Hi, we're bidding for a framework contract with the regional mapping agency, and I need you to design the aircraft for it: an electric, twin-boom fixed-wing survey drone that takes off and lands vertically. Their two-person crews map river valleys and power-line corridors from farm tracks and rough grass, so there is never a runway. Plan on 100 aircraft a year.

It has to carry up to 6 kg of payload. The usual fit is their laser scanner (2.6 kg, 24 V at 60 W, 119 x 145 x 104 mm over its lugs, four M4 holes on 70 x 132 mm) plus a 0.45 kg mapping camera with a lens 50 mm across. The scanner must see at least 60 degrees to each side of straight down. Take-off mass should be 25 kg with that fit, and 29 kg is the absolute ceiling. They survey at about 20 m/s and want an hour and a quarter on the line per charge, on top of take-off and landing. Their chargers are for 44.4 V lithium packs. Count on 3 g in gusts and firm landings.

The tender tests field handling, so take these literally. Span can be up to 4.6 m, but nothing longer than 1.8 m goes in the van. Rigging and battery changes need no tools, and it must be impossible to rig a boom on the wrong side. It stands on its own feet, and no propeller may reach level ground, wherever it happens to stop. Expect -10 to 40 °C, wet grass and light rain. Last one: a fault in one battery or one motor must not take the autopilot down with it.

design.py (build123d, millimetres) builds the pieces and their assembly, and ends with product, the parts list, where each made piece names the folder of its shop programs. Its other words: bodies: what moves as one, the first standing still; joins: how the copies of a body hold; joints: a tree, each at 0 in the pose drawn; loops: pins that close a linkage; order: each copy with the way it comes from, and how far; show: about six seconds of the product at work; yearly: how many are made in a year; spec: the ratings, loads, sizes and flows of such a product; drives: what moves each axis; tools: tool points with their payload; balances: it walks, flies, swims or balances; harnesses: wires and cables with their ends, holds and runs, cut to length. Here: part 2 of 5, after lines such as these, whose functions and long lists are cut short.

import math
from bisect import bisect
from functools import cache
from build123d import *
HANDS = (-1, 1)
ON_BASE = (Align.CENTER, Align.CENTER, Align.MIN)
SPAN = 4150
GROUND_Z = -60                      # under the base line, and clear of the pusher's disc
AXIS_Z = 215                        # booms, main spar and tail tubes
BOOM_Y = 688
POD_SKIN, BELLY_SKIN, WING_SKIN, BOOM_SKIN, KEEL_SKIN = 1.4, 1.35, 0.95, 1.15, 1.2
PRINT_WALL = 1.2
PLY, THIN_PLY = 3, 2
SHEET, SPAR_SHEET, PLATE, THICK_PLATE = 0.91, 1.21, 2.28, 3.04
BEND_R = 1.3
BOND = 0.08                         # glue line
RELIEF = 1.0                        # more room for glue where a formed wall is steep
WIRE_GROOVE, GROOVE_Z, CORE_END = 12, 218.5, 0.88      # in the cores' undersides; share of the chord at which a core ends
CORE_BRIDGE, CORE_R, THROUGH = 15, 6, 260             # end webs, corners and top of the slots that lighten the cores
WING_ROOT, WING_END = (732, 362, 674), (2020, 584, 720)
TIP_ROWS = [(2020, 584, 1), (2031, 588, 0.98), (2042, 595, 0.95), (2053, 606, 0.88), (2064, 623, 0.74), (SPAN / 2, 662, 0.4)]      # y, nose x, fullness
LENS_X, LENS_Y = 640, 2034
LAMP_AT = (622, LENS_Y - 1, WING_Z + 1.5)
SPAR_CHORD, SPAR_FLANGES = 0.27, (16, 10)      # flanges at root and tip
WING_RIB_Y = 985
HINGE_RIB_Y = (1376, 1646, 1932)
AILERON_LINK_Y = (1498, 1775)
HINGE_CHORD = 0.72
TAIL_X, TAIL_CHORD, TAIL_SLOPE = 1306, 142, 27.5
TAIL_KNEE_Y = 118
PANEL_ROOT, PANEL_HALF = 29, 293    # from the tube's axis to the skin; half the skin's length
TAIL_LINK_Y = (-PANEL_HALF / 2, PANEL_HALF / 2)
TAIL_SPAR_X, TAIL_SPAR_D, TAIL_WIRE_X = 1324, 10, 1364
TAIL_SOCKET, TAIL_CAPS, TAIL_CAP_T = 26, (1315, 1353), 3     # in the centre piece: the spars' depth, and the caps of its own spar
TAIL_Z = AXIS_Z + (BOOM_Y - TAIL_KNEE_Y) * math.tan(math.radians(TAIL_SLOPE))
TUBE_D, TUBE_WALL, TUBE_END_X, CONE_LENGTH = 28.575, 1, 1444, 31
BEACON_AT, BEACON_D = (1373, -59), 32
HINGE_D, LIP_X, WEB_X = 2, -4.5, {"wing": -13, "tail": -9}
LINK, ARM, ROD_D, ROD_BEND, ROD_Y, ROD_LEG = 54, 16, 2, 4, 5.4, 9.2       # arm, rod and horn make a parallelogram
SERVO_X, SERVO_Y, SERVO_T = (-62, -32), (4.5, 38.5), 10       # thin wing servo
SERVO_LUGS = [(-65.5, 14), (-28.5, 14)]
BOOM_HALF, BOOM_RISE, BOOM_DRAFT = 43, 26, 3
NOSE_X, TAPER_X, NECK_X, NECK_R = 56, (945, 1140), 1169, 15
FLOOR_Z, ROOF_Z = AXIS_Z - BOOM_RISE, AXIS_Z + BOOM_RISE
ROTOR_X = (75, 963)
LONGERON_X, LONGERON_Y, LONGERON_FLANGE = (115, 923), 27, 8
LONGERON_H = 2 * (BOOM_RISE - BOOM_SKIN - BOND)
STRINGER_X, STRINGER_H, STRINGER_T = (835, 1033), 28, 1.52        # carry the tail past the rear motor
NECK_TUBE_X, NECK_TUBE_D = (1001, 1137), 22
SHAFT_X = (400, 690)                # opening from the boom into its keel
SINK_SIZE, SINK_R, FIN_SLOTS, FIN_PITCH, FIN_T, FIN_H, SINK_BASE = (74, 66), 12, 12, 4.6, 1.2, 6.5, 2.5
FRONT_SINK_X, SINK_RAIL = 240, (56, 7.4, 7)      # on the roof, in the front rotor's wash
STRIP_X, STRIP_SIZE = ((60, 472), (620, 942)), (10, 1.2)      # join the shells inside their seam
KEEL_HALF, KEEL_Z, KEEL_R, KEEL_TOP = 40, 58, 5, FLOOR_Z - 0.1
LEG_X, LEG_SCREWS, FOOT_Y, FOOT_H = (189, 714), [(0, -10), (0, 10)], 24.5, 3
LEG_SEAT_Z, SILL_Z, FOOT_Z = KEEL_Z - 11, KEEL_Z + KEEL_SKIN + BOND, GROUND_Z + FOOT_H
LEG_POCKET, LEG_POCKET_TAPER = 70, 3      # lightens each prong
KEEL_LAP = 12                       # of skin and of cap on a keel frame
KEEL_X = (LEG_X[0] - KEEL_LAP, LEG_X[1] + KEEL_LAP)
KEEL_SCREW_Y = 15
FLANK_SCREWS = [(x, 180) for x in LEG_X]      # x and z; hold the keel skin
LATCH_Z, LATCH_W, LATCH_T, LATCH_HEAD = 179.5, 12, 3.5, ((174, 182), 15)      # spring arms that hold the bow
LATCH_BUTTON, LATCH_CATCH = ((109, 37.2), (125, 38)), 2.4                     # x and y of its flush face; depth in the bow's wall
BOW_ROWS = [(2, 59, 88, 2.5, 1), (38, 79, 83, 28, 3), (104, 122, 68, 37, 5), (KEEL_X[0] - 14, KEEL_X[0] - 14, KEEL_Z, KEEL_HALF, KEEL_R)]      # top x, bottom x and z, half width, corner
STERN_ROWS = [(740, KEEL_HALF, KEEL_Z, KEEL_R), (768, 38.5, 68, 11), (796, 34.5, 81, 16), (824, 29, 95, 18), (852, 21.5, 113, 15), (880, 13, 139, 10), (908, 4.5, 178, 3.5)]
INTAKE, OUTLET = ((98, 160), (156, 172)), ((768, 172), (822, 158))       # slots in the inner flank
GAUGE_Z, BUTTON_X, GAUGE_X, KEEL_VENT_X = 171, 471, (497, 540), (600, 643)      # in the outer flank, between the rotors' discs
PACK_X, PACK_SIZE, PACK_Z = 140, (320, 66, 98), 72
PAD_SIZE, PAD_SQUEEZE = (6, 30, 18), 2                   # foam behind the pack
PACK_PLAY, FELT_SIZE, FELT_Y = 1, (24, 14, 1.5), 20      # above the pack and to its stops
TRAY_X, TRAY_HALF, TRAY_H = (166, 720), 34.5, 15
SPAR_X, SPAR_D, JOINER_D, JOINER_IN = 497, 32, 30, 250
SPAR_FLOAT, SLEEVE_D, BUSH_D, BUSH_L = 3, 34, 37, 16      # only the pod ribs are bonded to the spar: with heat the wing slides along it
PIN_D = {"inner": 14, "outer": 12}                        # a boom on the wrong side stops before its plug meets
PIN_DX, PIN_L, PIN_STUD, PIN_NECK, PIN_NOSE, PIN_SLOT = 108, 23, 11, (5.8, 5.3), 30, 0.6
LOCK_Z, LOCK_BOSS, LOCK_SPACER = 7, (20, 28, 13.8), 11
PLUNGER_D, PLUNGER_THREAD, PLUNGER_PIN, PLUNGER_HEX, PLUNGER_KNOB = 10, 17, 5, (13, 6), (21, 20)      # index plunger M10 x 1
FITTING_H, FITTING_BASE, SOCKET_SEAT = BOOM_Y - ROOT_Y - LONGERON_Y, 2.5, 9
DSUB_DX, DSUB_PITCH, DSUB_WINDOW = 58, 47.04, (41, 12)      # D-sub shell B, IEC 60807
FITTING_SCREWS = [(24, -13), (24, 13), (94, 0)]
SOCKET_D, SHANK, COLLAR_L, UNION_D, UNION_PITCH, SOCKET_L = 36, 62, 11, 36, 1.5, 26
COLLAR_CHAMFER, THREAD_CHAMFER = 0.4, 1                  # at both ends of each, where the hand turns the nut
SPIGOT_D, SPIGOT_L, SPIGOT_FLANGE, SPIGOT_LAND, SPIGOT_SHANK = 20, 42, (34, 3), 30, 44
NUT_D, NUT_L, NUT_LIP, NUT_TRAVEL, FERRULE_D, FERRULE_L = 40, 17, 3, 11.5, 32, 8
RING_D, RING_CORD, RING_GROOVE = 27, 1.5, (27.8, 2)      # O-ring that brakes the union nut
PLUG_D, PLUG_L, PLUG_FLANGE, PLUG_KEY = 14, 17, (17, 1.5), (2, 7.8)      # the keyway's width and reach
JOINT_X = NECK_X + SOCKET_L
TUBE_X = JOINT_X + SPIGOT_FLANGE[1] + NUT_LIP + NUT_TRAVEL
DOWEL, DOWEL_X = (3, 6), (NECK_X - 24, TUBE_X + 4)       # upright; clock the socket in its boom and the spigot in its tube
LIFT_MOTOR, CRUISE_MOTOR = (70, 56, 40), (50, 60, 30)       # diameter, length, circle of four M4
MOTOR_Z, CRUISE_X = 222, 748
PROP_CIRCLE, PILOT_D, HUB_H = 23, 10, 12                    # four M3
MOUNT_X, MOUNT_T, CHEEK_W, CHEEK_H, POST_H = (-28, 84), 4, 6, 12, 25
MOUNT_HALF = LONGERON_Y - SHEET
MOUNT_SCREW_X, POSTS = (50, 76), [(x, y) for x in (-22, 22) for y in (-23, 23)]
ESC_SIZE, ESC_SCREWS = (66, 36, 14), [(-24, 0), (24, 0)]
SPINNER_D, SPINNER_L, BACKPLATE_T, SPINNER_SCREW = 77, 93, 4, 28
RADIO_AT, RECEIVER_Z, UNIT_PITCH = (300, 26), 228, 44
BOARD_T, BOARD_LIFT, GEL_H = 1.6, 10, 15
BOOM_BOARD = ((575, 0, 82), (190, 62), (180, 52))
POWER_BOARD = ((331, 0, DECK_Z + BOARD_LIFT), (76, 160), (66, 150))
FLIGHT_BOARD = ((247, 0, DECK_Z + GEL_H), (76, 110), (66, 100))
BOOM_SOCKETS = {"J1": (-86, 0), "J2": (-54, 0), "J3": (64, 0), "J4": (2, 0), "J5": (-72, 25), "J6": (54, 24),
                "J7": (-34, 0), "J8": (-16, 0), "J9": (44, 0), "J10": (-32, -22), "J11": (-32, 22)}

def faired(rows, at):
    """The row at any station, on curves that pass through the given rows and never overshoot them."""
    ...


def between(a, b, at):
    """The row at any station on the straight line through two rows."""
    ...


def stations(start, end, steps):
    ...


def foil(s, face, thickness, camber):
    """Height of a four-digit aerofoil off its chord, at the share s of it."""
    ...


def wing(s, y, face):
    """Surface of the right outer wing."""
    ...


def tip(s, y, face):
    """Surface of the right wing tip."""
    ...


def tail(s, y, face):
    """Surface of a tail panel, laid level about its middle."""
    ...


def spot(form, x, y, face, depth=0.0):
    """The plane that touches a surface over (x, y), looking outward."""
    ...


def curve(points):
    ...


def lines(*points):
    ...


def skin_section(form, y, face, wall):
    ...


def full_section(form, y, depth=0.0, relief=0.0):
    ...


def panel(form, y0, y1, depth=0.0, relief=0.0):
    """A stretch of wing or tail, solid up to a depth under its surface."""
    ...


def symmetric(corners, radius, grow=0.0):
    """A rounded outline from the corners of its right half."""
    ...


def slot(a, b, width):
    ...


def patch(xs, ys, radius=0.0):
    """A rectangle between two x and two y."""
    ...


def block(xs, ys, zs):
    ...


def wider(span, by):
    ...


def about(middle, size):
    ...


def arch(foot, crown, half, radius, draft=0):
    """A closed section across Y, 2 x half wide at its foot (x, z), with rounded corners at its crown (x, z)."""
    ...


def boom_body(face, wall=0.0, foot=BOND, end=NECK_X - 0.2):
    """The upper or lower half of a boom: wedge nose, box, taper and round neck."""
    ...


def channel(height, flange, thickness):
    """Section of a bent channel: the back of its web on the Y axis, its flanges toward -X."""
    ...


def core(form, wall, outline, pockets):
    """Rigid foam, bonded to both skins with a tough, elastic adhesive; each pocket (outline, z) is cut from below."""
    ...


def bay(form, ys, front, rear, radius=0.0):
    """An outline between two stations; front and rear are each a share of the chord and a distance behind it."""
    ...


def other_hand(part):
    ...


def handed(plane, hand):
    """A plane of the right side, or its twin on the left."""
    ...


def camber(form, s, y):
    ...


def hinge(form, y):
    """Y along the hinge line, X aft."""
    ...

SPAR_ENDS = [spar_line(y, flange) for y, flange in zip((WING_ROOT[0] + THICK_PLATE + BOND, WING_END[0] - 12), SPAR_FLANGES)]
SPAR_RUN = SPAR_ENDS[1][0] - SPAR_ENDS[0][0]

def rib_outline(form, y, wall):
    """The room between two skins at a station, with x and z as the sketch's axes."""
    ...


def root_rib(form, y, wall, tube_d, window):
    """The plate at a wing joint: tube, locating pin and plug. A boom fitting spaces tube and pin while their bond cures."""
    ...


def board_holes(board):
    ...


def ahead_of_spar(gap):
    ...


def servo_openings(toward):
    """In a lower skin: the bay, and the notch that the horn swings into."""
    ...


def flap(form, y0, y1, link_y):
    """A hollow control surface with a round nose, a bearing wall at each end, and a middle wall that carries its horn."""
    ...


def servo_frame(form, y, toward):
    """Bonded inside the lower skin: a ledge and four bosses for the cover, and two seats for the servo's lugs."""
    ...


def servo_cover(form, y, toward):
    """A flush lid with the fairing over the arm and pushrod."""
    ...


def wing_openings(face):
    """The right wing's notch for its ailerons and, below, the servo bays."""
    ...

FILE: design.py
@cache
def wing_skin(face):
    with BuildPart() as skin:
        add(Solid.make_loft([skin_section(wing, y, face, WING_SKIN) for y in stations(WING_ROOT[0] + 0.2, WING_END[0] - 0.15, 12)], True))
        extrude(wing_openings(face), amount=300, dir=(0, 0, 1), mode=Mode.SUBTRACT)
    return skin.part


def make_right_upper_skin():
    return wing_skin(1)


def make_right_lower_skin():
    return wing_skin(-1)


def make_left_upper_skin():
    return other_hand(wing_skin(1))


def make_left_lower_skin():
    return other_hand(wing_skin(-1))


@cache
def make_wing_spar():
    with BuildPart() as spar:
        for z, (middle, height), flange in zip((0, SPAR_RUN.length), SPAR_ENDS, SPAR_FLANGES):
            with BuildSketch(Plane.XY.offset(z)):
                add(channel(height, flange, SPAR_SHEET))
        loft(ruled=True)
    return spar.part


@cache
def make_wing_root_rib():
    return root_rib(wing, WING_ROOT[0] + THICK_PLATE, WING_SKIN, JOINER_D, ((395, AXIS_Z - 2), (418, AXIS_Z), 22))


BLOCK_L = 24
BLOCK_Y = (WING_ROOT[0] + THICK_PLATE + BLOCK_L / 2, WING_RIB_Y - PLY / 2 - BLOCK_L / 2)


def joiner_block(y):
    """Passes the wing's bending from the spar's web into the joiner."""
    web = [(camber(wing, SPAR_CHORD, y + v).X - 0.5 - SPAR_X, v) for v in about(0, BLOCK_L)]
    with BuildPart() as saddle:
        with BuildSketch():
            Polygon(*web[::-1], (0, -BLOCK_L / 2), (0, BLOCK_L / 2), align=None)
        extrude(amount=JOINER_D / 2, both=True)
        Cylinder(JOINER_D / 2 + 2.5, BLOCK_L, rotation=(90, 0, 0))
        Cylinder(JOINER_D / 2 + BOND, BLOCK_L, rotation=(90, 0, 0), mode=Mode.SUBTRACT)
        add(Pos(-SPAR_X, -y, -AXIS_Z) * ahead_of_spar(0.05), mode=Mode.SUBTRACT)
    return saddle.part


@cache
def make_inner_joiner_block():
    return joiner_block(BLOCK_Y[0])


@cache
def make_outer_joiner_block():
    return joiner_block(BLOCK_Y[1])


def wire_way(y):
    """x, z and height of the slot by which the leads pass a rib of the outer wing."""
    middle = camber(wing, 0.5 if y < HINGE_RIB_Y[0] else 0.45, y)
    return middle.X, middle.Z, 14 if y < HINGE_RIB_Y[1] else 9


def wing_rib(y):
    """From the spar aft; at the ailerons it is half-lapped with the rear web and bears the hinge rod."""
    axis = camber(wing, HINGE_CHORD, y)
    with BuildPart() as rib:
        with BuildSketch(Plane.XZ):
            add(rib_outline(wing, y + PLY / 2, WING_SKIN))
            add(patch((camber(wing, SPAR_CHORD, y + PLY / 2).X, WING_END[2]), (150, 260)), mode=Mode.INTERSECT)
            with Locations(wire_way(y)[:2]):
                SlotOverall(30, wire_way(y)[2], mode=Mode.SUBTRACT)
            if y in HINGE_RIB_Y:
                add(patch(about(axis.X + WEB_X["wing"], THIN_PLY + 0.45), (axis.Z, 260)), mode=Mode.SUBTRACT)
                with Locations((axis.X, axis.Z)):
                    Circle(HINGE_D / 2 + 0.125, mode=Mode.SUBTRACT)
        extrude(amount=PLY / 2, both=True)
    return rib.part


@cache
def make_wing_rib_a():
    return wing_rib(WING_RIB_Y)


@cache
def make_hinge_rib_a():
    return wing_rib(HINGE_RIB_Y[0])


@cache
def make_hinge_rib_b():
    return wing_rib(HINGE_RIB_Y[1])


@cache
def make_hinge_rib_c():
    return wing_rib(HINGE_RIB_Y[2])


@cache
def make_wing_web():
    """Runs ahead of the hinge line; built about the middle hinge."""
    frame = hinge(wing, HINGE_RIB_Y[1])

    def edge(y, face):
        point = spot(wing, camber(wing, HINGE_CHORD, y).X + WEB_X["wing"], y, face, WING_SKIN + 0.22).origin
        return tuple(frame.to_local_coords(point))[1:]

    with BuildPart() as web:
        with BuildSketch(Plane.YZ):
            Polygon(*(edge(y, face) for face in (-1, 1) for y in wider(HINGE_RIB_Y[::2], 12)[::-face]), align=None)
            add([patch(about(edge(y, -1)[0], PLY + 0.5), (-20, 0.05)) for y in HINGE_RIB_Y], mode=Mode.SUBTRACT)
        extrude(amount=THIN_PLY / 2, both=True)
    return web.part


@cache
def wing_bay(name):
    """The room that a core fills in the right wing. The nose core backs the skins' seam; the others arch over joiner, leads and servos.

    Across the slots the skins span about 40, and so buckle only above 7 MPa.
    """
    def groove(ys):
        ribs = [(y, wire_way(y)[0]) for y in ys]
        return slot(*((between(*ribs, y)[0], y) for y in wider(ys, 10)), WIRE_GROOVE), GROOVE_Z

    def at_aileron(k):
        ribs, servo = HINGE_RIB_Y[k:k + 2], patch((WING_ROOT[1], WING_END[2]), (AILERON_LINK_Y[k] - 85, AILERON_LINK_Y[k] + 50))
        return wider(ribs, -clear), spar, (HINGE_CHORD, WEB_X["wing"] - THIN_PLY / 2 - 0.15), [groove(ribs), (servo, GROOVE_Z + 0.5 - 0.4 * k)]

    clear, spar, root, middle = PLY / 2 + 0.1, (SPAR_CHORD, 0.15), (WING_ROOT[0], WING_RIB_Y), (WING_RIB_Y, HINGE_RIB_Y[0])
    ys, front, rear, pockets = {
        "nose": ((WING_ROOT[0] + THICK_PLATE + 0.1, WING_END[0] - 10), (0, -1), (SPAR_CHORD, -SPAR_FLANGES[0] - 0.5), []),
        "root": (wider(BLOCK_Y, -BLOCK_L / 2 - 0.2), spar, (CORE_END, 0),
                 [(patch(about(SPAR_X, JOINER_D + 0.3), root), AXIS_Z + JOINER_D / 2 + 0.1),
                  (patch(wider((wire_way(WING_RIB_Y)[0], SPAR_X + DSUB_DX), 4), root), GROOVE_Z)]),
        "middle": ((middle[0] + clear, middle[1] - 14), spar, (CORE_END, 0), [groove(middle)]),
        "inner": at_aileron(0), "outer": at_aileron(1)}[name]
    within, bridges = wider(ys, -CORE_BRIDGE), stations(ys[0], HINGE_RIB_Y[0] + 60, 3)
    slots = {"nose": [((a + CORE_BRIDGE, b), (0, 17), (SPAR_CHORD, rear[1] - 10)) for a, b in zip(bridges, bridges[1:])],
             "root": [(within, (0.7, 0), (0.835, 0))],
             "middle": [(within, (a, 0), (b, 0)) for a, b in ((0.305, 0.37), (0.41, 0.555), (0.595, 0.715), (0.755, 0.845))]}.get(name, [])
    return wing, WING_SKIN, bay(wing, ys, front, rear), pockets + [(bay(wing, *room, CORE_R), THROUGH) for room in slots]


@cache
def make_right_nose_core():
    return core(*wing_bay("nose"))


def make_left_nose_core():
    return other_hand(make_right_nose_core())


@cache
def make_right_root_core():
    return core(*wing_bay("root"))


def make_left_root_core():
    return other_hand(make_right_root_core())


@cache
def make_right_middle_core():
    return core(*wing_bay("middle"))


def make_left_middle_core():
    return other_hand(make_right_middle_core())


@cache
def make_right_inner_core():
    return core(*wing_bay("inner"))


def make_left_inner_core():
    return other_hand(make_right_inner_core())


@cache
def make_right_outer_core():
    return core(*wing_bay("outer"))


def make_left_outer_core():
    return other_hand(make_right_outer_core())


@cache
def tip_body():
    return Solid.make_loft([full_section(tip, row[0]) for row in TIP_ROWS])


@cache
def make_right_tip():
    with BuildPart() as cap:
        add(tip_body())
        add(panel(wing, WING_END[0] - 9, WING_END[0] + 1, WING_SKIN + BOND, RELIEF / 2))
        add(panel(wing, WING_END[0] - 10, LENS_Y - 4, 3.2), mode=Mode.SUBTRACT)
        add(block((560, LENS_X), (LENS_Y, SPAN), (190, 230)), mode=Mode.SUBTRACT)
        with Locations(Plane(LAMP_AT, z_dir=(0, 1, 0))):
            Cylinder(3, 2, align=ON_BASE, mode=Mode.SUBTRACT)
            Cylinder(2.2, 10, mode=Mode.SUBTRACT)
    return cap.part


def make_left_tip():
    return other_hand(make_right_tip())


@cache
def make_right_lens():
    with BuildPart() as lens:
        add(tip_body())
        add(block((560, LENS_X - 0.25), (LENS_Y, SPAN), (190, 230)), mode=Mode.INTERSECT)
        with Locations(Plane(LAMP_AT, z_dir=(0, 1, 0))):
            Cylinder(2.9, 10, align=ON_BASE, mode=Mode.SUBTRACT)
    return lens.part


def make_left_lens():
    return other_hand(make_right_lens())


@cache
def aileron(k):
    return flap(wing, *wider(HINGE_RIB_Y[k:k + 2], -PLY / 2), AILERON_LINK_Y[k])


def make_right_inner_aileron():
    return aileron(0)


def make_left_inner_aileron():
    return other_hand(aileron(0))


def make_right_inner_servo_frame():
    return servo_frame(wing, AILERON_LINK_Y[0], -1)


def make_left_inner_servo_frame():
    return other_hand(make_right_inner_servo_frame())


def make_right_inner_servo_cover():
    return servo_cover(wing, AILERON_LINK_Y[0], -1)


def make_left_inner_servo_cover():
    return other_hand(make_right_inner_servo_cover())


def make_right_outer_aileron():
    return aileron(1)


def make_left_outer_aileron():
    return other_hand(aileron(1))


def make_right_outer_servo_frame():
    return servo_frame(wing, AILERON_LINK_Y[1], -1)


def make_left_outer_servo_frame():
    return other_hand(make_right_outer_servo_frame())


def make_right_outer_servo_cover():
    return servo_cover(wing, AILERON_LINK_Y[1], -1)


def make_left_outer_servo_cover():
    return other_hand(make_right_outer_servo_cover())


# ================================================================ Tail

TAIL_HINGE_X = TAIL_X + HINGE_CHORD * TAIL_CHORD


@cache
def tail_openings():
    with BuildSketch() as openings:
        with Locations(*((TAIL_HINGE_X, y) for y in TAIL_LINK_Y)):
            add(servo_openings(1))
    return openings.sketch


@cache
def tail_skin(face):
    with BuildPart() as skin:
        add(Solid.make_loft([skin_section(tail, y, face, WING_SKIN) for y in about(0, 2 * PANEL_HALF - 0.3)], True))
        split(bisect_by=Plane.YZ.offset(TAIL_HINGE_X + LIP_X), keep=Keep.BOTTOM)
        if face < 0:
            extrude(tail_openings(), amount=-20, mode=Mode.SUBTRACT)
    return skin.part


def make_tail_upper_skin():
    return tail_skin(1)


def make_right_tail_skin():
    return tail_skin(-1)


def make_left_tail_skin():
    return other_hand(tail_skin(-1))


@cache
def make_ruddervator():
    return flap(tail, PLY / 2, PANEL_HALF - PLY / 2, TAIL_LINK_Y[1])


def make_right_tail_servo_frame():
    return servo_frame(tail, TAIL_LINK_Y[1], 1)


@cache
def make_left_tail_servo_frame():
    return other_hand(make_right_tail_servo_frame())


def make_right_tail_servo_cover():
    return servo_cover(tail, TAIL_LINK_Y[1], 1)


@cache
def make_left_tail_servo_cover():
    return other_hand(make_right_tail_servo_cover())


@cache
def make_tail_rib():
    with BuildPart() as rib:
        with BuildSketch(Plane.XZ):
            add(rib_outline(tail, 0, WING_SKIN))
            add(patch(about(TAIL_HINGE_X + WEB_X["tail"], THIN_PLY + 0.2), (0, 20)), mode=Mode.SUBTRACT)
            add(slot((TAIL_WIRE_X - 18, 0), (TAIL_WIRE_X + 18, 0), 8), mode=Mode.SUBTRACT)
            for x, d in ((TAIL_SPAR_X, TAIL_SPAR_D), (TAIL_HINGE_X, HINGE_D)):
                with Locations((x, 0)):
                    Circle(d / 2 + 0.1, mode=Mode.SUBTRACT)
        extrude(amount=PLY / 2, both=True)
    return rib.part


@cache
def make_tail_web():
    half = spot(tail, TAIL_HINGE_X + WEB_X["tail"] + THIN_PLY / 2, 0, 1, WING_SKIN).origin.Z
    with BuildPart() as web:
        with BuildSketch(Plane.YZ):
            Rectangle(2 * PANEL_HALF - 20, 2 * half)
            Rectangle(PLY + 0.2, 20, align=(Align.CENTER, Align.MAX), mode=Mode.SUBTRACT)
        extrude(amount=THIN_PLY / 2, both=True)
    return web.part


@cache
def panel_end():
    """What closes a tail panel's end at y = 0: a spigot toward -Y under the skins, and a wall with sockets for spar and hinge rod."""
    with BuildPart() as end:
        add(panel(tail, -9, 1, WING_SKIN + BOND, RELIEF / 2))
        split(bisect_by=Plane.YZ.offset(TAIL_HINGE_X + WEB_X["tail"]), keep=Keep.BOTTOM)
        add(panel(tail, 0, 8))
        with Locations((TAIL_HINGE_X, 0, 0)):
            Cylinder(2.5, PLY, rotation=(90, 0, 0))
            Cylinder(HINGE_D / 2 + BOND, 13, rotation=(90, 0, 0), mode=Mode.SUBTRACT)
        with BuildSketch(Plane.XZ):
            add(slot((TAIL_WIRE_X - 26, 0), (TAIL_WIRE_X + 20, 0), 10))
            with Locations((TAIL_SPAR_X, 0)):
                Circle(TAIL_SPAR_D / 2 + BOND)
        extrude(amount=10, both=True, mode=Mode.SUBTRACT)
    return end.part


@cache
def make_tail_saddle():
    with BuildPart() as saddle:
        add(panel(tail, 8, PANEL_ROOT - 5))
        with BuildSketch(Plane.XZ):
            add(slot((TAIL_WIRE_X - 26, 0), (TAIL_WIRE_X + 20, 0), 11))
            with Locations((TAIL_SPAR_X, 0)):
                Circle(TAIL_SPAR_D / 2 + BOND)
        extrude(amount=-PANEL_ROOT, mode=Mode.SUBTRACT)
        with Locations((TAIL_X, PANEL_ROOT, 0)):
            Cylinder(TUBE_D / 2 + BOND, 3 * TAIL_CHORD, rotation=(0, 90, 0), mode=Mode.SUBTRACT)
        add(panel_end())
    return saddle.part


def tail_panel(hand):
    """The middle of a slanted panel; its Y runs along the aircraft's."""
    return Pos(0, hand * BOOM_Y, AXIS_Z) * Rot(-hand * TAIL_SLOPE, 0, 0) * Pos(0, -hand * (PANEL_ROOT + PANEL_HALF), 0)


BEACON_SEAT = Pos(*BEACON_AT, TAIL_Z - 3) * Rot(180, 0, 0)


def make_tail_centre():
    """The level piece with both knees. An I-spar runs through it from one panel's spar socket to the other's."""
    def body(depth):
        slant = tail_panel(1) * panel(tail, -PANEL_HALF - 50, -PANEL_HALF - 8, depth)
        mitre = Plane((0, TAIL_KNEE_Y, TAIL_Z), z_dir=Vector(0, 1, 0).rotate(Axis.X, -TAIL_SLOPE / 2))
        knee = slant.split(mitre, Keep.TOP)
        level = (Pos(0, 0, TAIL_Z) * panel(tail, -TAIL_KNEE_Y - 9, TAIL_KNEE_Y + 9, depth)).split(mitre, Keep.BOTTOM)
        return [level.split(handed(mitre, -1), Keep.BOTTOM), knee, knee.mirror(Plane.XZ)]

    def across_tail(xs, ys=about(0, 2 * BOOM_Y)):
        return block(xs, ys, about(TAIL_Z, 80))

    ends = [tail_panel(hand) * Pos(0, -hand * PANEL_HALF, 0) * Rot(90 + 90 * hand, 0, 0) for hand in HANDS]
    with BuildPart() as web:
        add(across_tail(about(TAIL_SPAR_X + 6, 2)))
        add([across_tail(about(TAIL_SPAR_X, 2 * (TAIL_SPAR_X - TAIL_CAPS[0]) + 2), (hand * (TAIL_KNEE_Y - 12), hand * BOOM_Y)) for hand in HANDS])
        with Locations(Plane.YZ.offset(TAIL_SPAR_X)), Locations((0, TAIL_Z)), GridLocations(45, 0, 5, 1):
            Cylinder(3.5, 20, mode=Mode.SUBTRACT)      # lets the powder out
    with BuildPart() as middle:
        add(body(0))
        add([room - across_tail(TAIL_CAPS) for room in body(1)], mode=Mode.SUBTRACT)
        add([(room & across_tail(TAIL_CAPS)) - web.part for room in body(TAIL_CAP_T)], mode=Mode.SUBTRACT)
        add([end * panel_end() for end in ends])
        with Locations(*(end * Pos(TAIL_SPAR_X, 0, 0) for end in ends)):
            Cylinder(TAIL_SPAR_D / 2 + BOND, 2 * TAIL_SOCKET + 1, rotation=(90, 0, 0), mode=Mode.SUBTRACT)
        with BuildPart():
            with Locations(BEACON_SEAT * Pos(0, 0, -1.5)):
                Cylinder(BEACON_D / 2 + 1.5, 12, align=ON_BASE)
            add(Pos(0, 0, TAIL_Z) * panel(tail, -TAIL_KNEE_Y, 0, 0.5), mode=Mode.INTERSECT)
        with Locations(BEACON_SEAT):
            Cylinder(BEACON_D / 2 + BOND, 12, align=ON_BASE, mode=Mode.SUBTRACT)
            Cylinder(BEACON_D / 2 - 3, 4, mode=Mode.SUBTRACT)
    return middle.part


TUBE_DOWELS = [Rot(hand * (90 - TAIL_SLOPE), 0, 0) * Pos(DOWEL_X[1], 0, TUBE_D / 2) for hand in HANDS]


@cache
def make_tail_tube():
    with BuildPart() as tube:
        with BuildSketch(Plane.YZ.offset(TUBE_X)):
            Circle(TUBE_D / 2)
            Circle(TUBE_D / 2 - TUBE_WALL, mode=Mode.SUBTRACT)
        extrude(amount=TUBE_END_X - TUBE_X)
        with Locations((TAIL_SPAR_X, 0, 0), (TAIL_WIRE_X, 0, 0)):
            Cylinder(TAIL_SPAR_D / 2 + 0.05, TUBE_D, align=ON_BASE, mode=Mode.SUBTRACT)
        with Locations(*TUBE_DOWELS):
            Cylinder(DOWEL[0] / 2 + 0.05, DOWEL[1], mode=Mode.SUBTRACT)
    return tube.part


TUBE_FIT = TUBE_D / 2 - TUBE_WALL - 0.05      # radius of what is bonded into a tail tube


@cache
def make_tail_cone():
    with BuildPart() as cone:
        with BuildSketch(Plane.XZ):
            with BuildLine():
                Polyline((1.5, CONE_LENGTH), (0, CONE_LENGTH), (0, CONE_LENGTH - 3), (TUBE_FIT - 3, 12), (TUBE_FIT - 1.2, 0), (TUBE_FIT - 1.2, -10),
                         (TUBE_FIT - 0.4, -10), (TUBE_FIT, -9), (TUBE_FIT, 0), (TUBE_D / 2, 0))
                TangentArc((TUBE_D / 2, 0), (1.5, CONE_LENGTH), tangent=(0, 1))
            make_face()
        revolve()
    return cone.part


def turned(profile):
    """A piece round Z from its half section (radius, z)."""
    with BuildPart() as piece:
        with BuildSketch(Plane.XZ):
            Polygon(*profile, align=None)
        revolve()
    return piece.part


SHANK_R, PLUG_BORE = NECK_R - BOOM_SKIN - 0.12, PLUG_D / 2 + 0.05
PLUG_SEAT, SPIGOT_END = SOCKET_L - SPIGOT_L - PLUG_L + PLUG_FLANGE[1], PLUG_FLANGE[1] - SPIGOT_L      # where the connectors' flanges lie
SPIGOT_NOSE, SPIGOT_HOLLOW = SPIGOT_D - 0.08, (22, DOWEL_X[1] - JOINT_X + 4)


def clocked(profile, dowel_z):
    """A turned piece with the connector's keyway toward +X, and a dowel hole opposite."""
    with BuildPart() as piece:
        add(turned(profile))
        add(block((0, PLUG_KEY[1]), about(0, PLUG_KEY[0]), about(0, 2 * SHANK)), mode=Mode.SUBTRACT)
        with Locations((0, 0, dowel_z)):
            Cylinder(DOWEL[0] / 2, NECK_R, rotation=(0, -90, 0), align=ON_BASE, mode=Mode.SUBTRACT)
    return piece.part


@cache
def make_tail_socket():
    """Bonded onto the neck tube and into the boom's neck, which ends at z = 0; the union nut runs on its M36 x 1.5."""
    rim, thread, bore, seat, floor = SOCKET_D / 2, UNION_D / 2, SPIGOT_D / 2, NECK_TUBE_D / 2, SOCKET_L - SPIGOT_L - 0.5
    return clocked([(PLUG_BORE, PLUG_SEAT), (seat, PLUG_SEAT), (seat, -SHANK), (SHANK_R - 0.5, -SHANK), (SHANK_R, 0.5 - SHANK), (SHANK_R, 0),
                    (rim - COLLAR_CHAMFER, 0), (rim, COLLAR_CHAMFER), (rim, COLLAR_L - COLLAR_CHAMFER), (rim - COLLAR_CHAMFER, COLLAR_L),
                    (thread - 1.2, COLLAR_L), (thread - 1.2, COLLAR_L + 3), (thread - THREAD_CHAMFER, COLLAR_L + 3),
                    (thread, COLLAR_L + 3 + THREAD_CHAMFER), (thread, SOCKET_L - THREAD_CHAMFER), (thread - THREAD_CHAMFER, SOCKET_L),
                    (bore + 2, SOCKET_L), (bore, SOCKET_L - 3), (bore, floor), (PLUG_BORE, floor)], DOWEL_X[0] - NECK_X)


@cache
def make_tail_spigot():
    """Its flange meets the socket at z = 0. The nut slides back on the land, clear of its thread; the shank is bonded into the tail tube."""
    nose, land, (flange, thick), (hollow, deep) = SPIGOT_NOSE / 2, SPIGOT_LAND / 2, SPIGOT_FLANGE, SPIGOT_HOLLOW
    floor, (start, end), shoulder = RING_GROOVE[0] / 2, about(thick + NUT_LIP / 2, RING_GROOVE[1]), TUBE_X - JOINT_X
    return clocked([(PLUG_BORE, SPIGOT_END), (nose - 1.2, SPIGOT_END), (nose, SPIGOT_END + 4), (nose, 0), (flange / 2, 0), (flange / 2, thick), (land, thick),
                    (land, start), (floor, start), (floor, end), (land, end), (land, shoulder), (TUBE_FIT, shoulder), (TUBE_FIT, SPIGOT_SHANK - 0.5),
                    (TUBE_FIT - 0.5, SPIGOT_SHANK), (hollow / 2, SPIGOT_SHANK), (hollow / 2, deep), (PLUG_BORE, deep)], DOWEL_X[1] - JOINT_X)


@cache
def make_union_nut():
    """Its lip bears on the spigot's flange at z = 0."""
    mouth, outer, thread, lip = NUT_LIP - NUT_L, NUT_D / 2, UNION_D / 2, SPIGOT_LAND / 2 + 0.15
    return turned([(thread, mouth), (outer - 0.8, mouth), (outer, mouth + 0.8), (outer, NUT_LIP - 0.8), (outer - 0.8, NUT_LIP), (lip, NUT_LIP),
                   (lip, 0.4), (lip + 0.4, 0), (thread + 0.2, 0), (thread + 0.2, -3), (thread, -3)])


@cache
def make_tail_ferrule():
    """Covers the dowel, and keeps the nut on the spigot."""
    bore, outer = TUBE_D / 2 + 0.05, FERRULE_D / 2
    return turned([(bore, 0), (outer, 0), (outer, FERRULE_L - 3), (bore + 0.8, FERRULE_L), (bore, FERRULE_L)])


# ================================================================ Booms

LOCKS = [(SPAR_X + PIN_DX, hand * (LONGERON_Y + LOCK_Z)) for hand in HANDS]
KEEL_SCREWS = [(x, hand * KEEL_SCREW_Y) for x in LEG_X for hand in HANDS]
SIDE_NOTCHES = [(about(SPAR_X, 41), 19.5), ((SPAR_X + 20.5, SPAR_X + PIN_DX + 11), 10)]      # for the fittings: x, depth from the seam
OPENING_FOOT = LOCK_BOSS[1] / 2     # roof and floor are cut through as far as this from the seam


@cache
def boom_openings(face):
    with BuildSketch() as openings:
        if face > 0:
            with Locations(*((x, 0) for x in ROTOR_X)):
                Circle(LIFT_MOTOR[0] / 2 + 2)
            with Locations(*KEEL_SCREWS):
                Circle(4)
            with Locations(*LOCKS):
                Circle(7.8)
        else:
            with Locations((ROTOR_X[0], 0)):      # under the bow, for the front motor's screws
                RectangleRounded(LIFT_MOTOR[2] + 4, LIFT_MOTOR[2] + 4, 8)
            add(patch(SHAFT_X, (-18, 18), 8))
            with Locations(*KEEL_SCREWS):
                Circle(2.25)
        with Locations((FRONT_SINK_X if face > 0 else ROTOR_X[1], 0)):
            RectangleRounded(SINK_SIZE[0] + 1, SINK_SIZE[1] + 1, SINK_R + 0.5)
    return openings.sketch

@cache
def boom_shell(face):
    with BuildPart() as shell:
        add(boom_body(face))
        add(boom_body(face, BOOM_SKIN, -2, NECK_X + 2), mode=Mode.SUBTRACT)
        extrude(Pos(0, 0, AXIS_Z + face * OPENING_FOOT) * boom_openings(face), amount=face * BOOM_RISE, mode=Mode.SUBTRACT)
        if face > 0:
            with Locations((DOWEL_X[0], 0, AXIS_Z + NECK_R)):
                Cylinder(DOWEL[0] / 2 + 0.05, DOWEL[1], mode=Mode.SUBTRACT)
        add([block(xs, about(0, 100), about(AXIS_Z, 2 * deep)) for xs, deep in SIDE_NOTCHES], mode=Mode.SUBTRACT)
    return shell.part


def make_boom_upper_shell():
    return boom_shell(1)


def make_boom_lower_shell():
    return boom_shell(-1)


def seam_strip(xs):
    with BuildPart() as strip:
        extrude(patch(xs, about(0, STRIP_SIZE[0]), 2), amount=-STRIP_SIZE[1])
    return strip.part


@cache
def make_front_seam_strip():
    return seam_strip(STRIP_X[0])


@cache
def make_rear_seam_strip():
    return seam_strip(STRIP_X[1])


SINK_SCREWS = [(FRONT_SINK_X + x, y) for x, y in POSTS if y > 0]
LONGERON_SCREW_X = [ROTOR_X[0] + x for x in MOUNT_SCREW_X] + [ROTOR_X[1] - x for x in MOUNT_SCREW_X]


@cache
def longeron_holes():
    with BuildSketch() as holes:
        with Locations((SPAR_X, 0)):
            Circle(SLEEVE_D / 2 + 0.5)
            with Locations((PIN_DX, 0)):
                Circle(PIN_D["inner"] / 2)
            with Locations((DSUB_DX, 0)):
                RectangleRounded(DSUB_WINDOW[0], 22, 6)
            with Locations(*FITTING_SCREWS):
                Circle(1.7)
        with Locations(*((x, 0) for x in LONGERON_SCREW_X)):
            Circle(1.7)
        with Locations(*((x, 0) for x in (232, 268, 304, 384, 420, 656, 758))):
            Circle(12)
    return holes.sketch


@cache
def make_longeron():
    """The back of its web lies on z = 0."""
    with BuildPart() as rail:
        with BuildSketch(Plane((LONGERON_X[0], 0, 0), (0, 0, 1), (1, 0, 0))):
            add(channel(LONGERON_H, LONGERON_FLANGE, SHEET))
        extrude(amount=LONGERON_X[1] - LONGERON_X[0])
        extrude(longeron_holes(), amount=-SHEET, mode=Mode.SUBTRACT)
        with Locations(*((x, 0, y - LONGERON_Y) for x, y in SINK_SCREWS)):
            Cylinder(1.7, LONGERON_H, rotation=(90, 0, 0), mode=Mode.SUBTRACT)
    return rail.part


@cache
def make_sink_rail():
    """Bonded under a longeron's flange, which lies on z = 0; its inserts draw the front heat sink down on that flange."""
    length, wide, deep = SINK_RAIL
    with BuildPart() as rail:
        add(block(about(0, length), (MOUNT_HALF - BOND - wide, MOUNT_HALF - BOND), (-deep, 0)))
        fillet(rail.edges().filter_by(Axis.X).group_by(Axis.Y)[-1].sort_by(Axis.Z)[-1], BEND_R)
        with Locations(*((x - FRONT_SINK_X, y) for x, y in SINK_SCREWS)):
            Hole(2)
    return rail.part


@cache
def make_stringer():
    """Bonded and screwed to a longeron's back; it passes under the rear motor's bell."""
    with BuildPart() as strip:
        with BuildSketch():
            add(patch(STRINGER_X, about(0, STRINGER_H), 3))
            with Locations(*((x, 0) for x in LONGERON_SCREW_X if x > STRINGER_X[0])):
                Circle(1.7, mode=Mode.SUBTRACT)
        extrude(amount=STRINGER_T)
    return strip.part


@cache
def make_neck_block():
    """Holds the neck tube between the stringers."""
    with BuildPart() as yoke:
        with BuildSketch(Plane.YZ.offset(NECK_TUBE_X[0])):
            Rectangle(2 * (LONGERON_Y - BOND), STRINGER_H)
            Circle(NECK_TUBE_D / 2 + 6)
            Circle(NECK_TUBE_D / 2 + 0.05, mode=Mode.SUBTRACT)
            with GridLocations(39, 0, 2, 1):
                Circle(4, mode=Mode.SUBTRACT)
        extrude(amount=STRINGER_X[1] - NECK_TUBE_X[0])
    return yoke.part


@cache
def fitting_levels():
    """A boom fitting as (height, outline), from its base plate up."""
    ring, boss, half = SLEEVE_D / 2 + 2, about(PIN_DX, LOCK_BOSS[0]), LOCK_BOSS[1] / 2
    with BuildSketch() as top:
        Circle(ring)
        with Locations((PIN_DX, 0)):
            Circle(9.5)
    with BuildSketch() as lock:
        Circle(ring)
        add(patch(boss, (-half, half), 3))
    with BuildSketch() as posts:
        add([slot((0, y), (x, y), 7) for x, y in FITTING_SCREWS[:2]])
        add([lock.sketch, slot((DSUB_DX + DSUB_PITCH / 2, 0), (PIN_DX, 0), 5.8)])
        fillet([v for v in posts.vertices() if abs(math.hypot(v.X, v.Y) - ring) < 0.01 and abs(v.Y) > 1 or abs(v.X - boss[0]) < 0.01 and abs(v.Y) < 3], 3)
        with Locations((DSUB_DX - DSUB_PITCH / 2, 0)):
            Circle(2.9)
    with BuildSketch() as base:
        Circle(ring)
        add(symmetric([(-3, ring), (30, ring), (PIN_DX - 20, half), (boss[1], half)], 3))
    return [(FITTING_BASE, base.sketch), (SOCKET_SEAT, posts.sketch), (LOCK_BOSS[2], lock.sketch), (FITTING_H, top.sketch)]


def pin_seat(d, grow=0.0):
    """A short slot toward the spar: the pin only sets the wing's incidence."""
    return slot(*((x, 0) for x in about(PIN_DX, PIN_SLOT)), d + 2 * grow)


def boom_fitting(d):
    """Takes the spar's sleeve, the locating pin with its index plunger, and the socket; it serves either way up."""
    with BuildPart() as fitting:
        for height, outline in fitting_levels():
            extrude(outline, amount=height)
        with Locations((0, 0, FITTING_H)):
            CounterSinkHole(SLEEVE_D / 2, SLEEVE_D / 2 + 0.5, counter_sink_angle=90)
        extrude(pin_seat(d), amount=FITTING_H, mode=Mode.SUBTRACT)
        chamfer(fitting.edges(Select.LAST).group_by(Axis.Z)[-1], 0.5)
        with BuildSketch(Plane((DSUB_DX, 0, 0))):
            RectangleRounded(*DSUB_WINDOW, 3)
        extrude(amount=FITTING_BASE, mode=Mode.SUBTRACT)
        with Locations(*FITTING_SCREWS, *((DSUB_DX + i * DSUB_PITCH / 2, 0) for i in HANDS)):
            Hole(1.5)
        with Locations((PIN_DX, 0, LOCK_Z)):
            Cylinder(PLUNGER_D / 2, LOCK_BOSS[1], rotation=(90, 0, 0), mode=Mode.SUBTRACT)
    return fitting.part


@cache
def make_inner_boom_fitting():
    return boom_fitting(PIN_D["inner"])


@cache
def make_outer_boom_fitting():
    return boom_fitting(PIN_D["outer"])


def between_longerons():
    with BuildSketch() as outline:
        RectangleRounded(2 * MOUNT_HALF - 0.1, LONGERON_H - 2 * SHEET - 0.3, 2.5)
        Rectangle(2 * (LONGERON_Y - LONGERON_FLANGE) - 1, LONGERON_H)
    return outline.sketch


@cache
def make_boom_frame():
    """Over a leg: the keel's screws pass through it."""
    with BuildPart() as frame:
        with BuildSketch(Plane.YZ):
            add(between_longerons())
            RectangleRounded(21, 40, 5, mode=Mode.SUBTRACT)
        extrude(amount=5.5, both=True)
        with Locations(*((0, hand * KEEL_SCREW_Y, LONGERON_H / 2) for hand in HANDS)):
            CounterBoreHole(2.25, 3.8, LONGERON_H / 2 - BOOM_RISE + 4)
    return frame.part


@cache
def make_boom_former():
    with BuildPart() as former:
        with BuildSketch(Plane.YZ):
            add(between_longerons())
            RectangleRounded(36, 32, 8, mode=Mode.SUBTRACT)
        extrude(amount=PLY / 2, both=True)
    return former.part


@cache
def mount_levels():
    """A motor mount as (depth, outline), from the motor's seat down."""
    inner = MOUNT_HALF - CHEEK_W
    with BuildSketch() as plate:
        add(patch(MOUNT_X, about(0, 2 * MOUNT_HALF)))
        add(patch((-MOUNT_X[0], MOUNT_X[1] + 20), about(0, 2 * inner), 8), mode=Mode.SUBTRACT)
    with BuildSketch() as cheeks:
        add([patch(MOUNT_X, (hand * inner, hand * MOUNT_HALF)) for hand in HANDS])
    with BuildSketch() as posts:
        add([patch(about(x, 8), (math.copysign(inner, y), math.copysign(MOUNT_HALF, y))) for x, y in POSTS])
    return [(MOUNT_T, plate.sketch), (CHEEK_H, cheeks.sketch), (POST_H, posts.sketch)]


@cache
def make_motor_mount():
    """A fork between the longerons: the motor on top and, at the rear, its controller on four posts below."""
    with BuildPart() as mount:
        for depth, outline in mount_levels():
            extrude(outline, amount=-depth)
        Hole(12)
        with PolarLocations(LIFT_MOTOR[2] / 2, 4, 45):
            Hole(2.25)
        with Locations(*((x, y, -POST_H) for x, y in POSTS)):
            Cylinder(1.5, 9, align=ON_BASE, mode=Mode.SUBTRACT)
        with Locations(*((x, 0, AXIS_Z - MOTOR_Z) for x in MOUNT_SCREW_X)):
            Cylinder(1.5, 60, rotation=(90, 0, 0), mode=Mode.SUBTRACT)
    return mount.part


@cache
def make_heat_sink():
    with BuildPart() as sink:
        with BuildSketch():
            RectangleRounded(*SINK_SIZE, SINK_R)
        extrude(amount=-SINK_BASE - FIN_H)
        with BuildSketch(Plane.XY.offset(-SINK_BASE)):
            with GridLocations(0, FIN_PITCH, 1, FIN_SLOTS):
                Rectangle(SINK_SIZE[0], FIN_PITCH - FIN_T)
            with Locations(*POSTS, *ESC_SCREWS):
                Circle(3.25)
        extrude(amount=-FIN_H, mode=Mode.SUBTRACT)
        with Locations(*POSTS, *ESC_SCREWS):
            Hole(1.7)
    return sink.part


# ================================================================ Keels and legs

def keel_section(depth, top=KEEL_TOP):
    """Across the keel, at a depth under its surface; y and z are the sketch's axes."""
    with BuildSketch() as section:
        add(patch(about(0, 2 * (KEEL_HALF - depth)), (KEEL_Z + depth, top)))
        fillet(section.vertices().group_by(Axis.Y)[0], KEEL_R - depth)
    return section.sketch


def keel_ring():
    """A frame inside the keel: the tray lies on its sill, its shoulders hold the pack down, and leads pass above."""
    pack_top = PACK_Z + PACK_SIZE[2] + PACK_PLAY
    with BuildSketch() as ring:
        add(keel_section(KEEL_SKIN + BOND, FLOOR_Z))
        add(patch(about(0, 2 * TRAY_HALF + 0.3), (PACK_Z - SHEET, pack_top), 1), mode=Mode.SUBTRACT)
        add(patch(about(0, 20), (pack_top - 10, FLOOR_Z - 4), 4), mode=Mode.SUBTRACT)
    return ring.sketch


LATCH_Y = KEEL_HALF - KEEL_SKIN - 0.2


def latch_outline(grow=0.0):
    """A bow latch from the side, about its middle height: button, arm and the head that keys it into the keel frame."""
    with BuildSketch() as outline:
        add(patch((LATCH_BUTTON[0][0], LATCH_HEAD[0][1]), about(0, LATCH_W + 2 * grow), 2))
        add(patch(wider(LATCH_HEAD[0], grow), about(0, LATCH_HEAD[1] + 2 * grow)))
    return outline.sketch


@cache
def make_bow_latch():
    """The bow's taper presses it in, until the button springs into the bow's window; a squeeze on both buttons frees the bow."""
    (nose, low), (catch, high) = LATCH_BUTTON
    back = [(catch + 6, high - LATCH_CATCH - 0.2), (KEEL_X[0] - KEEL_LAP, LATCH_Y), (LATCH_HEAD[0][1], LATCH_Y)]
    with BuildPart() as latch:
        with BuildSketch():
            Polygon((nose, back[0][1] - LATCH_T), *((x, y - LATCH_T) for x, y in back), *back[::-1], (catch, back[0][1]), (catch, high), (nose, low), align=None)
        extrude(amount=LATCH_W, both=True)
        extrude(Plane.XZ * latch_outline(), amount=-KEEL_HALF, mode=Mode.INTERSECT)
    return latch.part


@cache
def make_keel_frame():
    """Over a leg; the bow or stern slides onto its end toward -X."""
    with BuildPart() as frame:
        with BuildSketch(Plane.YZ.offset(10)):
            add(keel_ring())
        extrude(amount=-10 - 2 * KEEL_LAP)
        with BuildSketch(Plane.XZ):
            add(patch((-17, 3), (103, 139), 8))
        extrude(amount=KEEL_HALF, both=True, mode=Mode.SUBTRACT)
        with Locations(*((x - LEG_X[0], hand * KEEL_HALF, z) for x, z in FLANK_SCREWS[:1] for hand in HANDS)):
            Cylinder(2, 15, rotation=(90, 0, 0), mode=Mode.SUBTRACT)
        for hand in HANDS:
            extrude(Pos(-LEG_X[0], hand * LATCH_Y, LATCH_Z) * (Plane.XZ * latch_outline(0.1)), amount=LATCH_T + BOND, both=True, mode=Mode.SUBTRACT)
        with BuildSketch(Plane.YZ):
            add([patch((hand * 16, hand * 35), (KEEL_Z + 3.5, PACK_Z - 3), 2) for hand in HANDS])
            add([patch((hand * 21, hand * 30), (FLOOR_Z - 14, FLOOR_Z - 4), 2) for hand in HANDS])
        extrude(amount=30, both=True, mode=Mode.SUBTRACT)
        with Locations(*((0, hand * KEEL_SCREW_Y, FLOOR_Z) for hand in HANDS), *((x, y, SILL_Z) for x, y in LEG_SCREWS)):
            Cylinder(2.5, 20, mode=Mode.SUBTRACT)
    return frame.part


@cache
def make_keel_hoop():
    with BuildPart() as hoop:
        with BuildSketch(Plane.YZ):
            add(keel_ring())
        extrude(amount=PLY / 2, both=True)
    return hoop.part


@cache
def tray_holes():
    with BuildSketch() as holes:
        add([patch(xs, (-22, 22), 10) for xs in ((208, 310), (340, 438), (500, 630))])
    return holes.sketch


@cache
def make_pack_tray():
    with BuildPart() as tray:
        with BuildSketch(Plane((TRAY_X[0], 0, 0), (0, 0, -1), (1, 0, 0))):
            add(channel(2 * TRAY_HALF, TRAY_H, SHEET))
        extrude(amount=TRAY_X[1] - TRAY_X[0])
        extrude(tray_holes(), amount=SHEET, mode=Mode.SUBTRACT)
    return tray.part


@cache
def make_board_carrier():
    """Lies in the tray: a wall for the pack's pad, two hard stops that keep the pack off the gauge, and bosses for the boom board."""
    start, end = PACK_X + PACK_SIZE[0] + PAD_SIZE[0] - PAD_SQUEEZE, BOOM_BOARD[0][0] + BOOM_BOARD[1][0] / 2
    with BuildPart() as carrier:
        with BuildSketch(Plane.XY.offset(PACK_Z)):
            add(patch((start, end), (-31, 31)))
            add([patch(about(BOOM_BOARD[0][0] + x, 38), (-21, 21), 6) for x in (-69, -23, 23, 69)], mode=Mode.SUBTRACT)
        extrude(amount=1.5)
        with BuildSketch(Plane.XZ):
            Polygon((start, PACK_Z), (start + 7, PACK_Z), (start + 2, PACK_Z + 22), (start, PACK_Z + 22), align=None)
        extrude(amount=28, both=True)
        add([block((PACK_X + PACK_SIZE[0] + PACK_PLAY, start), (hand * 18, hand * 28), (PACK_Z, PACK_Z + 22)) for hand in HANDS])
        with BuildSketch(Plane.XY.offset(PACK_Z)):
            with Locations(*board_holes(BOOM_BOARD)):
                Circle(3.2)
            with Locations(BOOM_BOARD[0][:2]), GridLocations(46, 30, 3, 2):
                Circle(2.5)      # bear the push of the plugs
        extrude(amount=BOOM_BOARD[0][2] - PACK_Z)
        with Locations(*((x, y, BOOM_BOARD[0][2]) for x, y in board_holes(BOOM_BOARD))):
            Hole(1.15, 9)
    return carrier.part


@cache
def keel_windows():
    """In the outer flank: power button, charge gauge and the board's vent."""
    with BuildSketch() as windows:
        with Locations((BUTTON_X, GAUGE_Z)):
            Circle(6.5)
        add([patch(xs, about(GAUGE_Z, 13), 4) for xs in (GAUGE_X, KEEL_VENT_X)])
    return windows.sketch


@cache
def leg_holes():
    with BuildSketch() as holes:
        with Locations(*((x, 0) for x in LEG_X)), Locations(*LEG_SCREWS):
            Circle(2.5)
    return holes.sketch


@cache
def flank_holes():
    with BuildSketch() as holes:
        with Locations(*FLANK_SCREWS):
            Circle(1.9)
    return holes.sketch


@cache
def make_right_keel_skin():
    """Comes off downward after the legs, and lays the boom board open."""
    with BuildPart() as skin:
        with BuildSketch(Plane.YZ.offset(KEEL_X[0] + 0.1)):
            add(keel_section(0))
            add(keel_section(KEEL_SKIN, ROOF_Z), mode=Mode.SUBTRACT)
        extrude(amount=KEEL_X[1] - KEEL_X[0] - 0.2)
        extrude(Plane.XZ * keel_windows(), amount=-KEEL_HALF, mode=Mode.SUBTRACT)
        extrude(Plane.XZ * flank_holes(), amount=KEEL_HALF, both=True, mode=Mode.SUBTRACT)
        extrude(leg_holes(), amount=PACK_Z, mode=Mode.SUBTRACT)
    return skin.part


def make_left_keel_skin():
    return other_hand(make_right_keel_skin())


@cache
def make_right_bow():
    """The faceted cap over the pack; two ribs in it keep the pack from sliding forward, and its wall is doubled at the latches' windows."""
    def body(wall):
        rows = [*BOW_ROWS, (KEEL_X[0] + wall, KEEL_X[0] + wall, *BOW_ROWS[-1][2:])]
        return Solid.make_loft([arch((top + 2 * wall * (k == 0), KEEL_TOP + wall), (low + 2 * wall * (k == 0), z + wall), half - wall * (k > 0), max(r - wall, 1))
                                for k, (top, low, z, half, r) in enumerate(rows)], True)

    (nose, _), (catch, high) = LATCH_BUTTON
    pad = [(nose - 4, KEEL_HALF), (nose - 4, high - LATCH_CATCH), (catch + 6, high - LATCH_CATCH), (KEEL_X[0] - 4, KEEL_HALF)]
    with BuildPart() as room:
        add(body(PRINT_WALL))
        with BuildSketch(Plane.XY.offset(LATCH_Z)):
            Polygon(*pad, align=None)
            mirror(about=Plane.XZ)
        extrude(amount=LATCH_W / 2 + 2.5, both=True, mode=Mode.SUBTRACT)
        add([block((PACK_X - 3, PACK_X - 0.1), (hand * 24, hand * 50), (95, 150)) for hand in HANDS], mode=Mode.SUBTRACT)
    with BuildPart() as bow:
        add(body(0))
        add(room.part, mode=Mode.SUBTRACT)
        extrude(Plane.XZ * slot(*INTAKE, 8), amount=KEEL_HALF + 1, mode=Mode.SUBTRACT)
        extrude(Plane.XZ * patch((nose - 0.6, catch + 0.1), about(LATCH_Z, LATCH_W + 0.6)), amount=KEEL_HALF + 1, both=True, mode=Mode.SUBTRACT)
    return bow.part


def make_left_bow():
    return other_hand(make_right_bow())


@cache
def make_right_stern():
    def body(wall):
        last = len(STERN_ROWS) - 1
        run = [arch((x - wall * k / last, KEEL_TOP + wall), (x - wall * k / last, z + wall), half - wall * (1 - 0.25 * k / last), r - wall)
               for k, (x, half, z, r) in enumerate(STERN_ROWS)]
        lap = Solid.make_loft([Pos(KEEL_X[1] - STERN_ROWS[0][0] - wall, 0, 0) * run[0], run[0]], True)
        return lap.fuse(Solid.make_loft(run), glue=True)

    with BuildPart() as stern:
        add(body(0))
        add(body(PRINT_WALL), mode=Mode.SUBTRACT)
        extrude(Plane.XZ * slot(*OUTLET, 12), amount=KEEL_HALF + 1, mode=Mode.SUBTRACT)
    return stern.part


def make_left_stern():
    return other_hand(make_right_stern())


@cache
def make_leg():
    with BuildPart() as leg:
        with BuildSketch(Plane.XY.offset(FOOT_Z)):
            RectangleRounded(13, 2 * FOOT_Y + 13, 6)
        with BuildSketch(Plane.XY.offset(KEEL_Z)):
            RectangleRounded(28, 2 * KEEL_HALF - 2, 6)
        loft()
        with BuildSketch(Plane.YZ) as gap:
            Polygon((-FOOT_Y + 6.5, GROUND_Z), (FOOT_Y - 6.5, GROUND_Z), (FOOT_Y - 7, LEG_SEAT_Z), (7 - FOOT_Y, LEG_SEAT_Z), align=None)
            fillet(gap.vertices().group_by(Axis.Y)[-1], 3)
        extrude(amount=20, both=True, mode=Mode.SUBTRACT)
        with BuildSketch(Plane.XY.offset(KEEL_Z)):
            with GridLocations(0, 2 * FOOT_Y + 5, 1, 2):
                RectangleRounded(21, 14, 5)
        extrude(amount=-LEG_POCKET, taper=LEG_POCKET_TAPER, mode=Mode.SUBTRACT)
        with Locations(*((x, y, KEEL_Z) for x, y in LEG_SCREWS)):
            Hole(2.25, 12)
    return leg.part


# ================================================================ Propeller fittings and boards

@cache
def make_clamp_plate():
    with BuildPart() as plate:
        Cylinder(PROP_CIRCLE / 2 + 5, PLATE, align=ON_BASE)
        Hole(3)
        with PolarLocations(PROP_CIRCLE / 2, 4, 45):
            Hole(1.7)
    return plate.part


BACKPLATE_R = SPINNER_D / 2 - 2.1


def make_spinner_backplate():
    with BuildPart() as plate:
        Cylinder(BACKPLATE_R, BACKPLATE_T, align=ON_BASE)
        chamfer(plate.edges().filter_by(GeomType.CIRCLE).sort_by(Axis.Z)[-1], 0.5)
        Hole(PILOT_D / 2)
        with PolarLocations(PROP_CIRCLE / 2, 4, 45):
            Hole(1.7)
        with PolarLocations(SPINNER_SCREW, 2, 90):
            Hole(1.5)
    return plate.part


def make_spinner():
    """The blades leave along X; two screws in wells hold it to the back plate."""
    def ogive(wall):
        with BuildPart() as solid:
            with BuildSketch(Plane.XZ):
                with BuildLine():
                    r, point = SPINNER_D / 2 - wall, (2 - wall, SPINNER_L - 1 - 2 * wall)
                    Polyline(point, (0, point[1]), (0, -1 - wall), (r, -1 - wall), (r, BACKPLATE_T + 2))
                    ThreePointArc((r, BACKPLATE_T + 2), (0.66 * SPINNER_D / 2 - wall, 0.53 * SPINNER_L), point)
                make_face()
            revolve()
        return solid.part

    with BuildPart() as room:
        add(ogive(1.5))
        with Locations((0, 0, BACKPLATE_T)), PolarLocations(SPINNER_SCREW, 2, 90):
            Cylinder(4.6, SPINNER_L, align=ON_BASE, mode=Mode.SUBTRACT)
        Cylinder(SPINNER_D, 2 * BACKPLATE_T, mode=Mode.SUBTRACT)
        Cylinder(BACKPLATE_R + 0.1, 2 * BACKPLATE_T)
    with BuildPart() as spinner:
        add(ogive(0))
        add(room.part, mode=Mode.SUBTRACT)
        extrude(Plane.YZ * patch((-16, 16), (-20, 22), 6), amount=SPINNER_D, both=True, mode=Mode.SUBTRACT)
        with Locations((0, 0, SPINNER_L)), PolarLocations(SPINNER_SCREW, 2, 90):
            CounterBoreHole(1.7, 3.2, SPINNER_L - BACKPLATE_T - 4)
    return spinner.part


def bare_board(board):
    with BuildPart() as laminate:
        with BuildSketch():
            RectangleRounded(*board[1], 3)
            with GridLocations(*board[2], 2, 2):
                Circle(1.6, mode=Mode.SUBTRACT)
        extrude(amount=BOARD_T)
    return laminate.part


@cache
def make_boom_board():
    with BuildPart() as laminate:
        add(bare_board(BOOM_BOARD))
        with Locations(BOOM_SOCKETS["J1"]), GridLocations(0, 14, 1, 2):
            Hole(2.2)      # the pack's leads
    return laminate.part


def make_power_board():
    return bare_board(POWER_BOARD)


def make_flight_board():
    return bare_board(FLIGHT_BOARD)


# ================================================================ Bought units

@cache
def carbon_tube(outer, bore, length):
    with BuildPart() as tube:
        Cylinder(outer / 2, length, rotation=(90, 0, 0))
        chamfer(tube.edges().filter_by(GeomType.CIRCLE), 0.4)
        Cylinder(bore / 2, length, rotation=(90, 0, 0), mode=Mode.SUBTRACT)
    return tube.part


def bearing_heights(motor):
    return 2, motor[1] - 15


@cache
def motor_base(motor):
    """An outrunner's foot and bearing tube; its leads leave toward +X."""
    d, length, circle = motor
    with BuildPart() as base:
        Cylinder(circle / 2 + 6, 6, align=ON_BASE)
        Cylinder(12, length - 10, align=ON_BASE)
        Hole(8)
        with Locations((0, 0, 3.5), (0, 0, length - 11.5)):
            Cylinder(9.5, 7, mode=Mode.SUBTRACT)
        with PolarLocations(circle / 2, 4, 45):
            Hole(2)
    return base.part


@cache
def motor_stator(motor):
    """Twelve wound teeth."""
    d, length, circle = motor
    with BuildPart() as stator:
        with Locations((0, 0, length / 2 - 1)):
            Cylinder(d / 2 - 4, length - 26)
            with PolarLocations(d / 4 + 7, 12, 15):
                Box(d / 2 - 14, 2, length, mode=Mode.SUBTRACT)
            with PolarLocations(d / 4 + 4, 12):
                Box(d / 2 - 20, 5, length - 21)
            Hole(12)
    return stator.part


@cache
def motor_bell(motor):
    """Flux ring with fourteen magnets, spoked cap, propeller flange with its pilot, and shaft."""
    d, length, circle = motor
    with BuildPart() as bell:
        with BuildSketch(Plane.XZ):
            Polygon((0, 0.8), (6, 0.8), (6, 1.9), (4.98, 1.9), (4.98, length - 9.9), (6, length - 9.9), (6, length - 9), (d / 2 - 1.5, length - 9),
                    (d / 2 - 1.5, 9), (d / 2, 9), (d / 2, length - 8), (d / 2 - 3, length - 5), (16, length - 4), (16, length),
                    (PILOT_D / 2 - 0.02, length), (PILOT_D / 2 - 0.02, length + 7.5), (PILOT_D / 2 - 0.5, length + 8), (0, length + 8), align=None)
        revolve()
        with Locations((0, 0, length / 2 - 1)), PolarLocations(d / 2 - 2.3, 14):
            Box(2.4, d / 7, length - 26)
        with Locations((0, 0, length - 5)), PolarLocations(d / 4 + 6.5, 8):
            Cylinder(d / 4 - 10.5, 9, mode=Mode.SUBTRACT)
        with Locations((0, 0, length)), PolarLocations(PROP_CIRCLE / 2, 4, 45):
            Hole(1.5, 9)
    return bell.part


@cache
def ring(outer, bore, height):
    with BuildPart() as piece:
        Cylinder(outer / 2, height, align=ON_BASE)
        Hole(bore / 2)
    return piece.part


@cache
def propeller(size, hand):
    """Two blades along X. With hand 1 it pulls toward +Z when it turns anticlockwise about Z."""
    diameter, pitch, widest = size
    rows = [(0, 0.5, 0.3), (0.1, 0.58, 0.25), (0.2, 0.86, 0.15), (0.33, 1, 0.12), (0.6, 0.81, 0.11), (0.9, 0.42, 0.11), (1, 0.22, 0.12)]      # radius, chord, thickness
    sections = []
    for out in stations(0, 1, 10):
        r, (share, thick) = 14 + (diameter / 2 - 14) * out, faired(rows, out)
        twist = math.degrees(math.atan(pitch / (2 * math.pi * max(r, diameter / 6.5)))) * min(out / 0.2, 1) ** 1.5
        chord = widest * share
        back, front = ([Vector(0, hand * chord * (0.45 - t * t), face * (chord * foil(t * t, face, thick, 0.03 * (out > 0)) + 0.25 * t * t))
                        for t in stations(0, 1, 6)] for face in (1, -1))
        sections.append(Pos(r, 0, HUB_H / 2) * Rot(hand * twist, 0, 0) * Wire([curve(back), *lines(back[-1], front[-1]), curve(front[::-1])]))
    with BuildPart() as screw:
        Cylinder(21, HUB_H, align=ON_BASE)
        with PolarLocations(0, 2):
            add(Solid.make_loft(sections))
        Hole(PILOT_D / 2)
        with PolarLocations(PROP_CIRCLE / 2, 4, 45):
            Hole(1.6)
    return screw.part


@cache
def cased_unit(size, holes):
    """A box on z = 0 with blind M3 holes in its underside."""
    with BuildPart() as unit:
        Box(*size, align=ON_BASE)
        fillet(unit.edges().filter_by(Axis.Z), 2.5)
        chamfer(unit.edges().group_by(Axis.Z)[-1], 0.8)
        with Locations(*holes):
            Cylinder(1.5, 7, align=ON_BASE, mode=Mode.SUBTRACT)
    return unit.part


UNIT_HOLES = ((-UNIT_PITCH / 2, 0), (UNIT_PITCH / 2, 0))


@cache
def make_servo():
    with BuildPart() as case:
        add(block(SERVO_X, SERVO_Y, about(0, SERVO_T)))
        fillet(case.edges().filter_by(Axis.Y), 1.5)
        with Locations(*SERVO_LUGS):
            Box(7.1, 8, 1.5)
            Hole(1.2)
        with Locations((-LINK, SERVO_Y[0], 0)):
            Cylinder(3, 12, rotation=(90, 0, 0), mode=Mode.SUBTRACT)
    return case.part
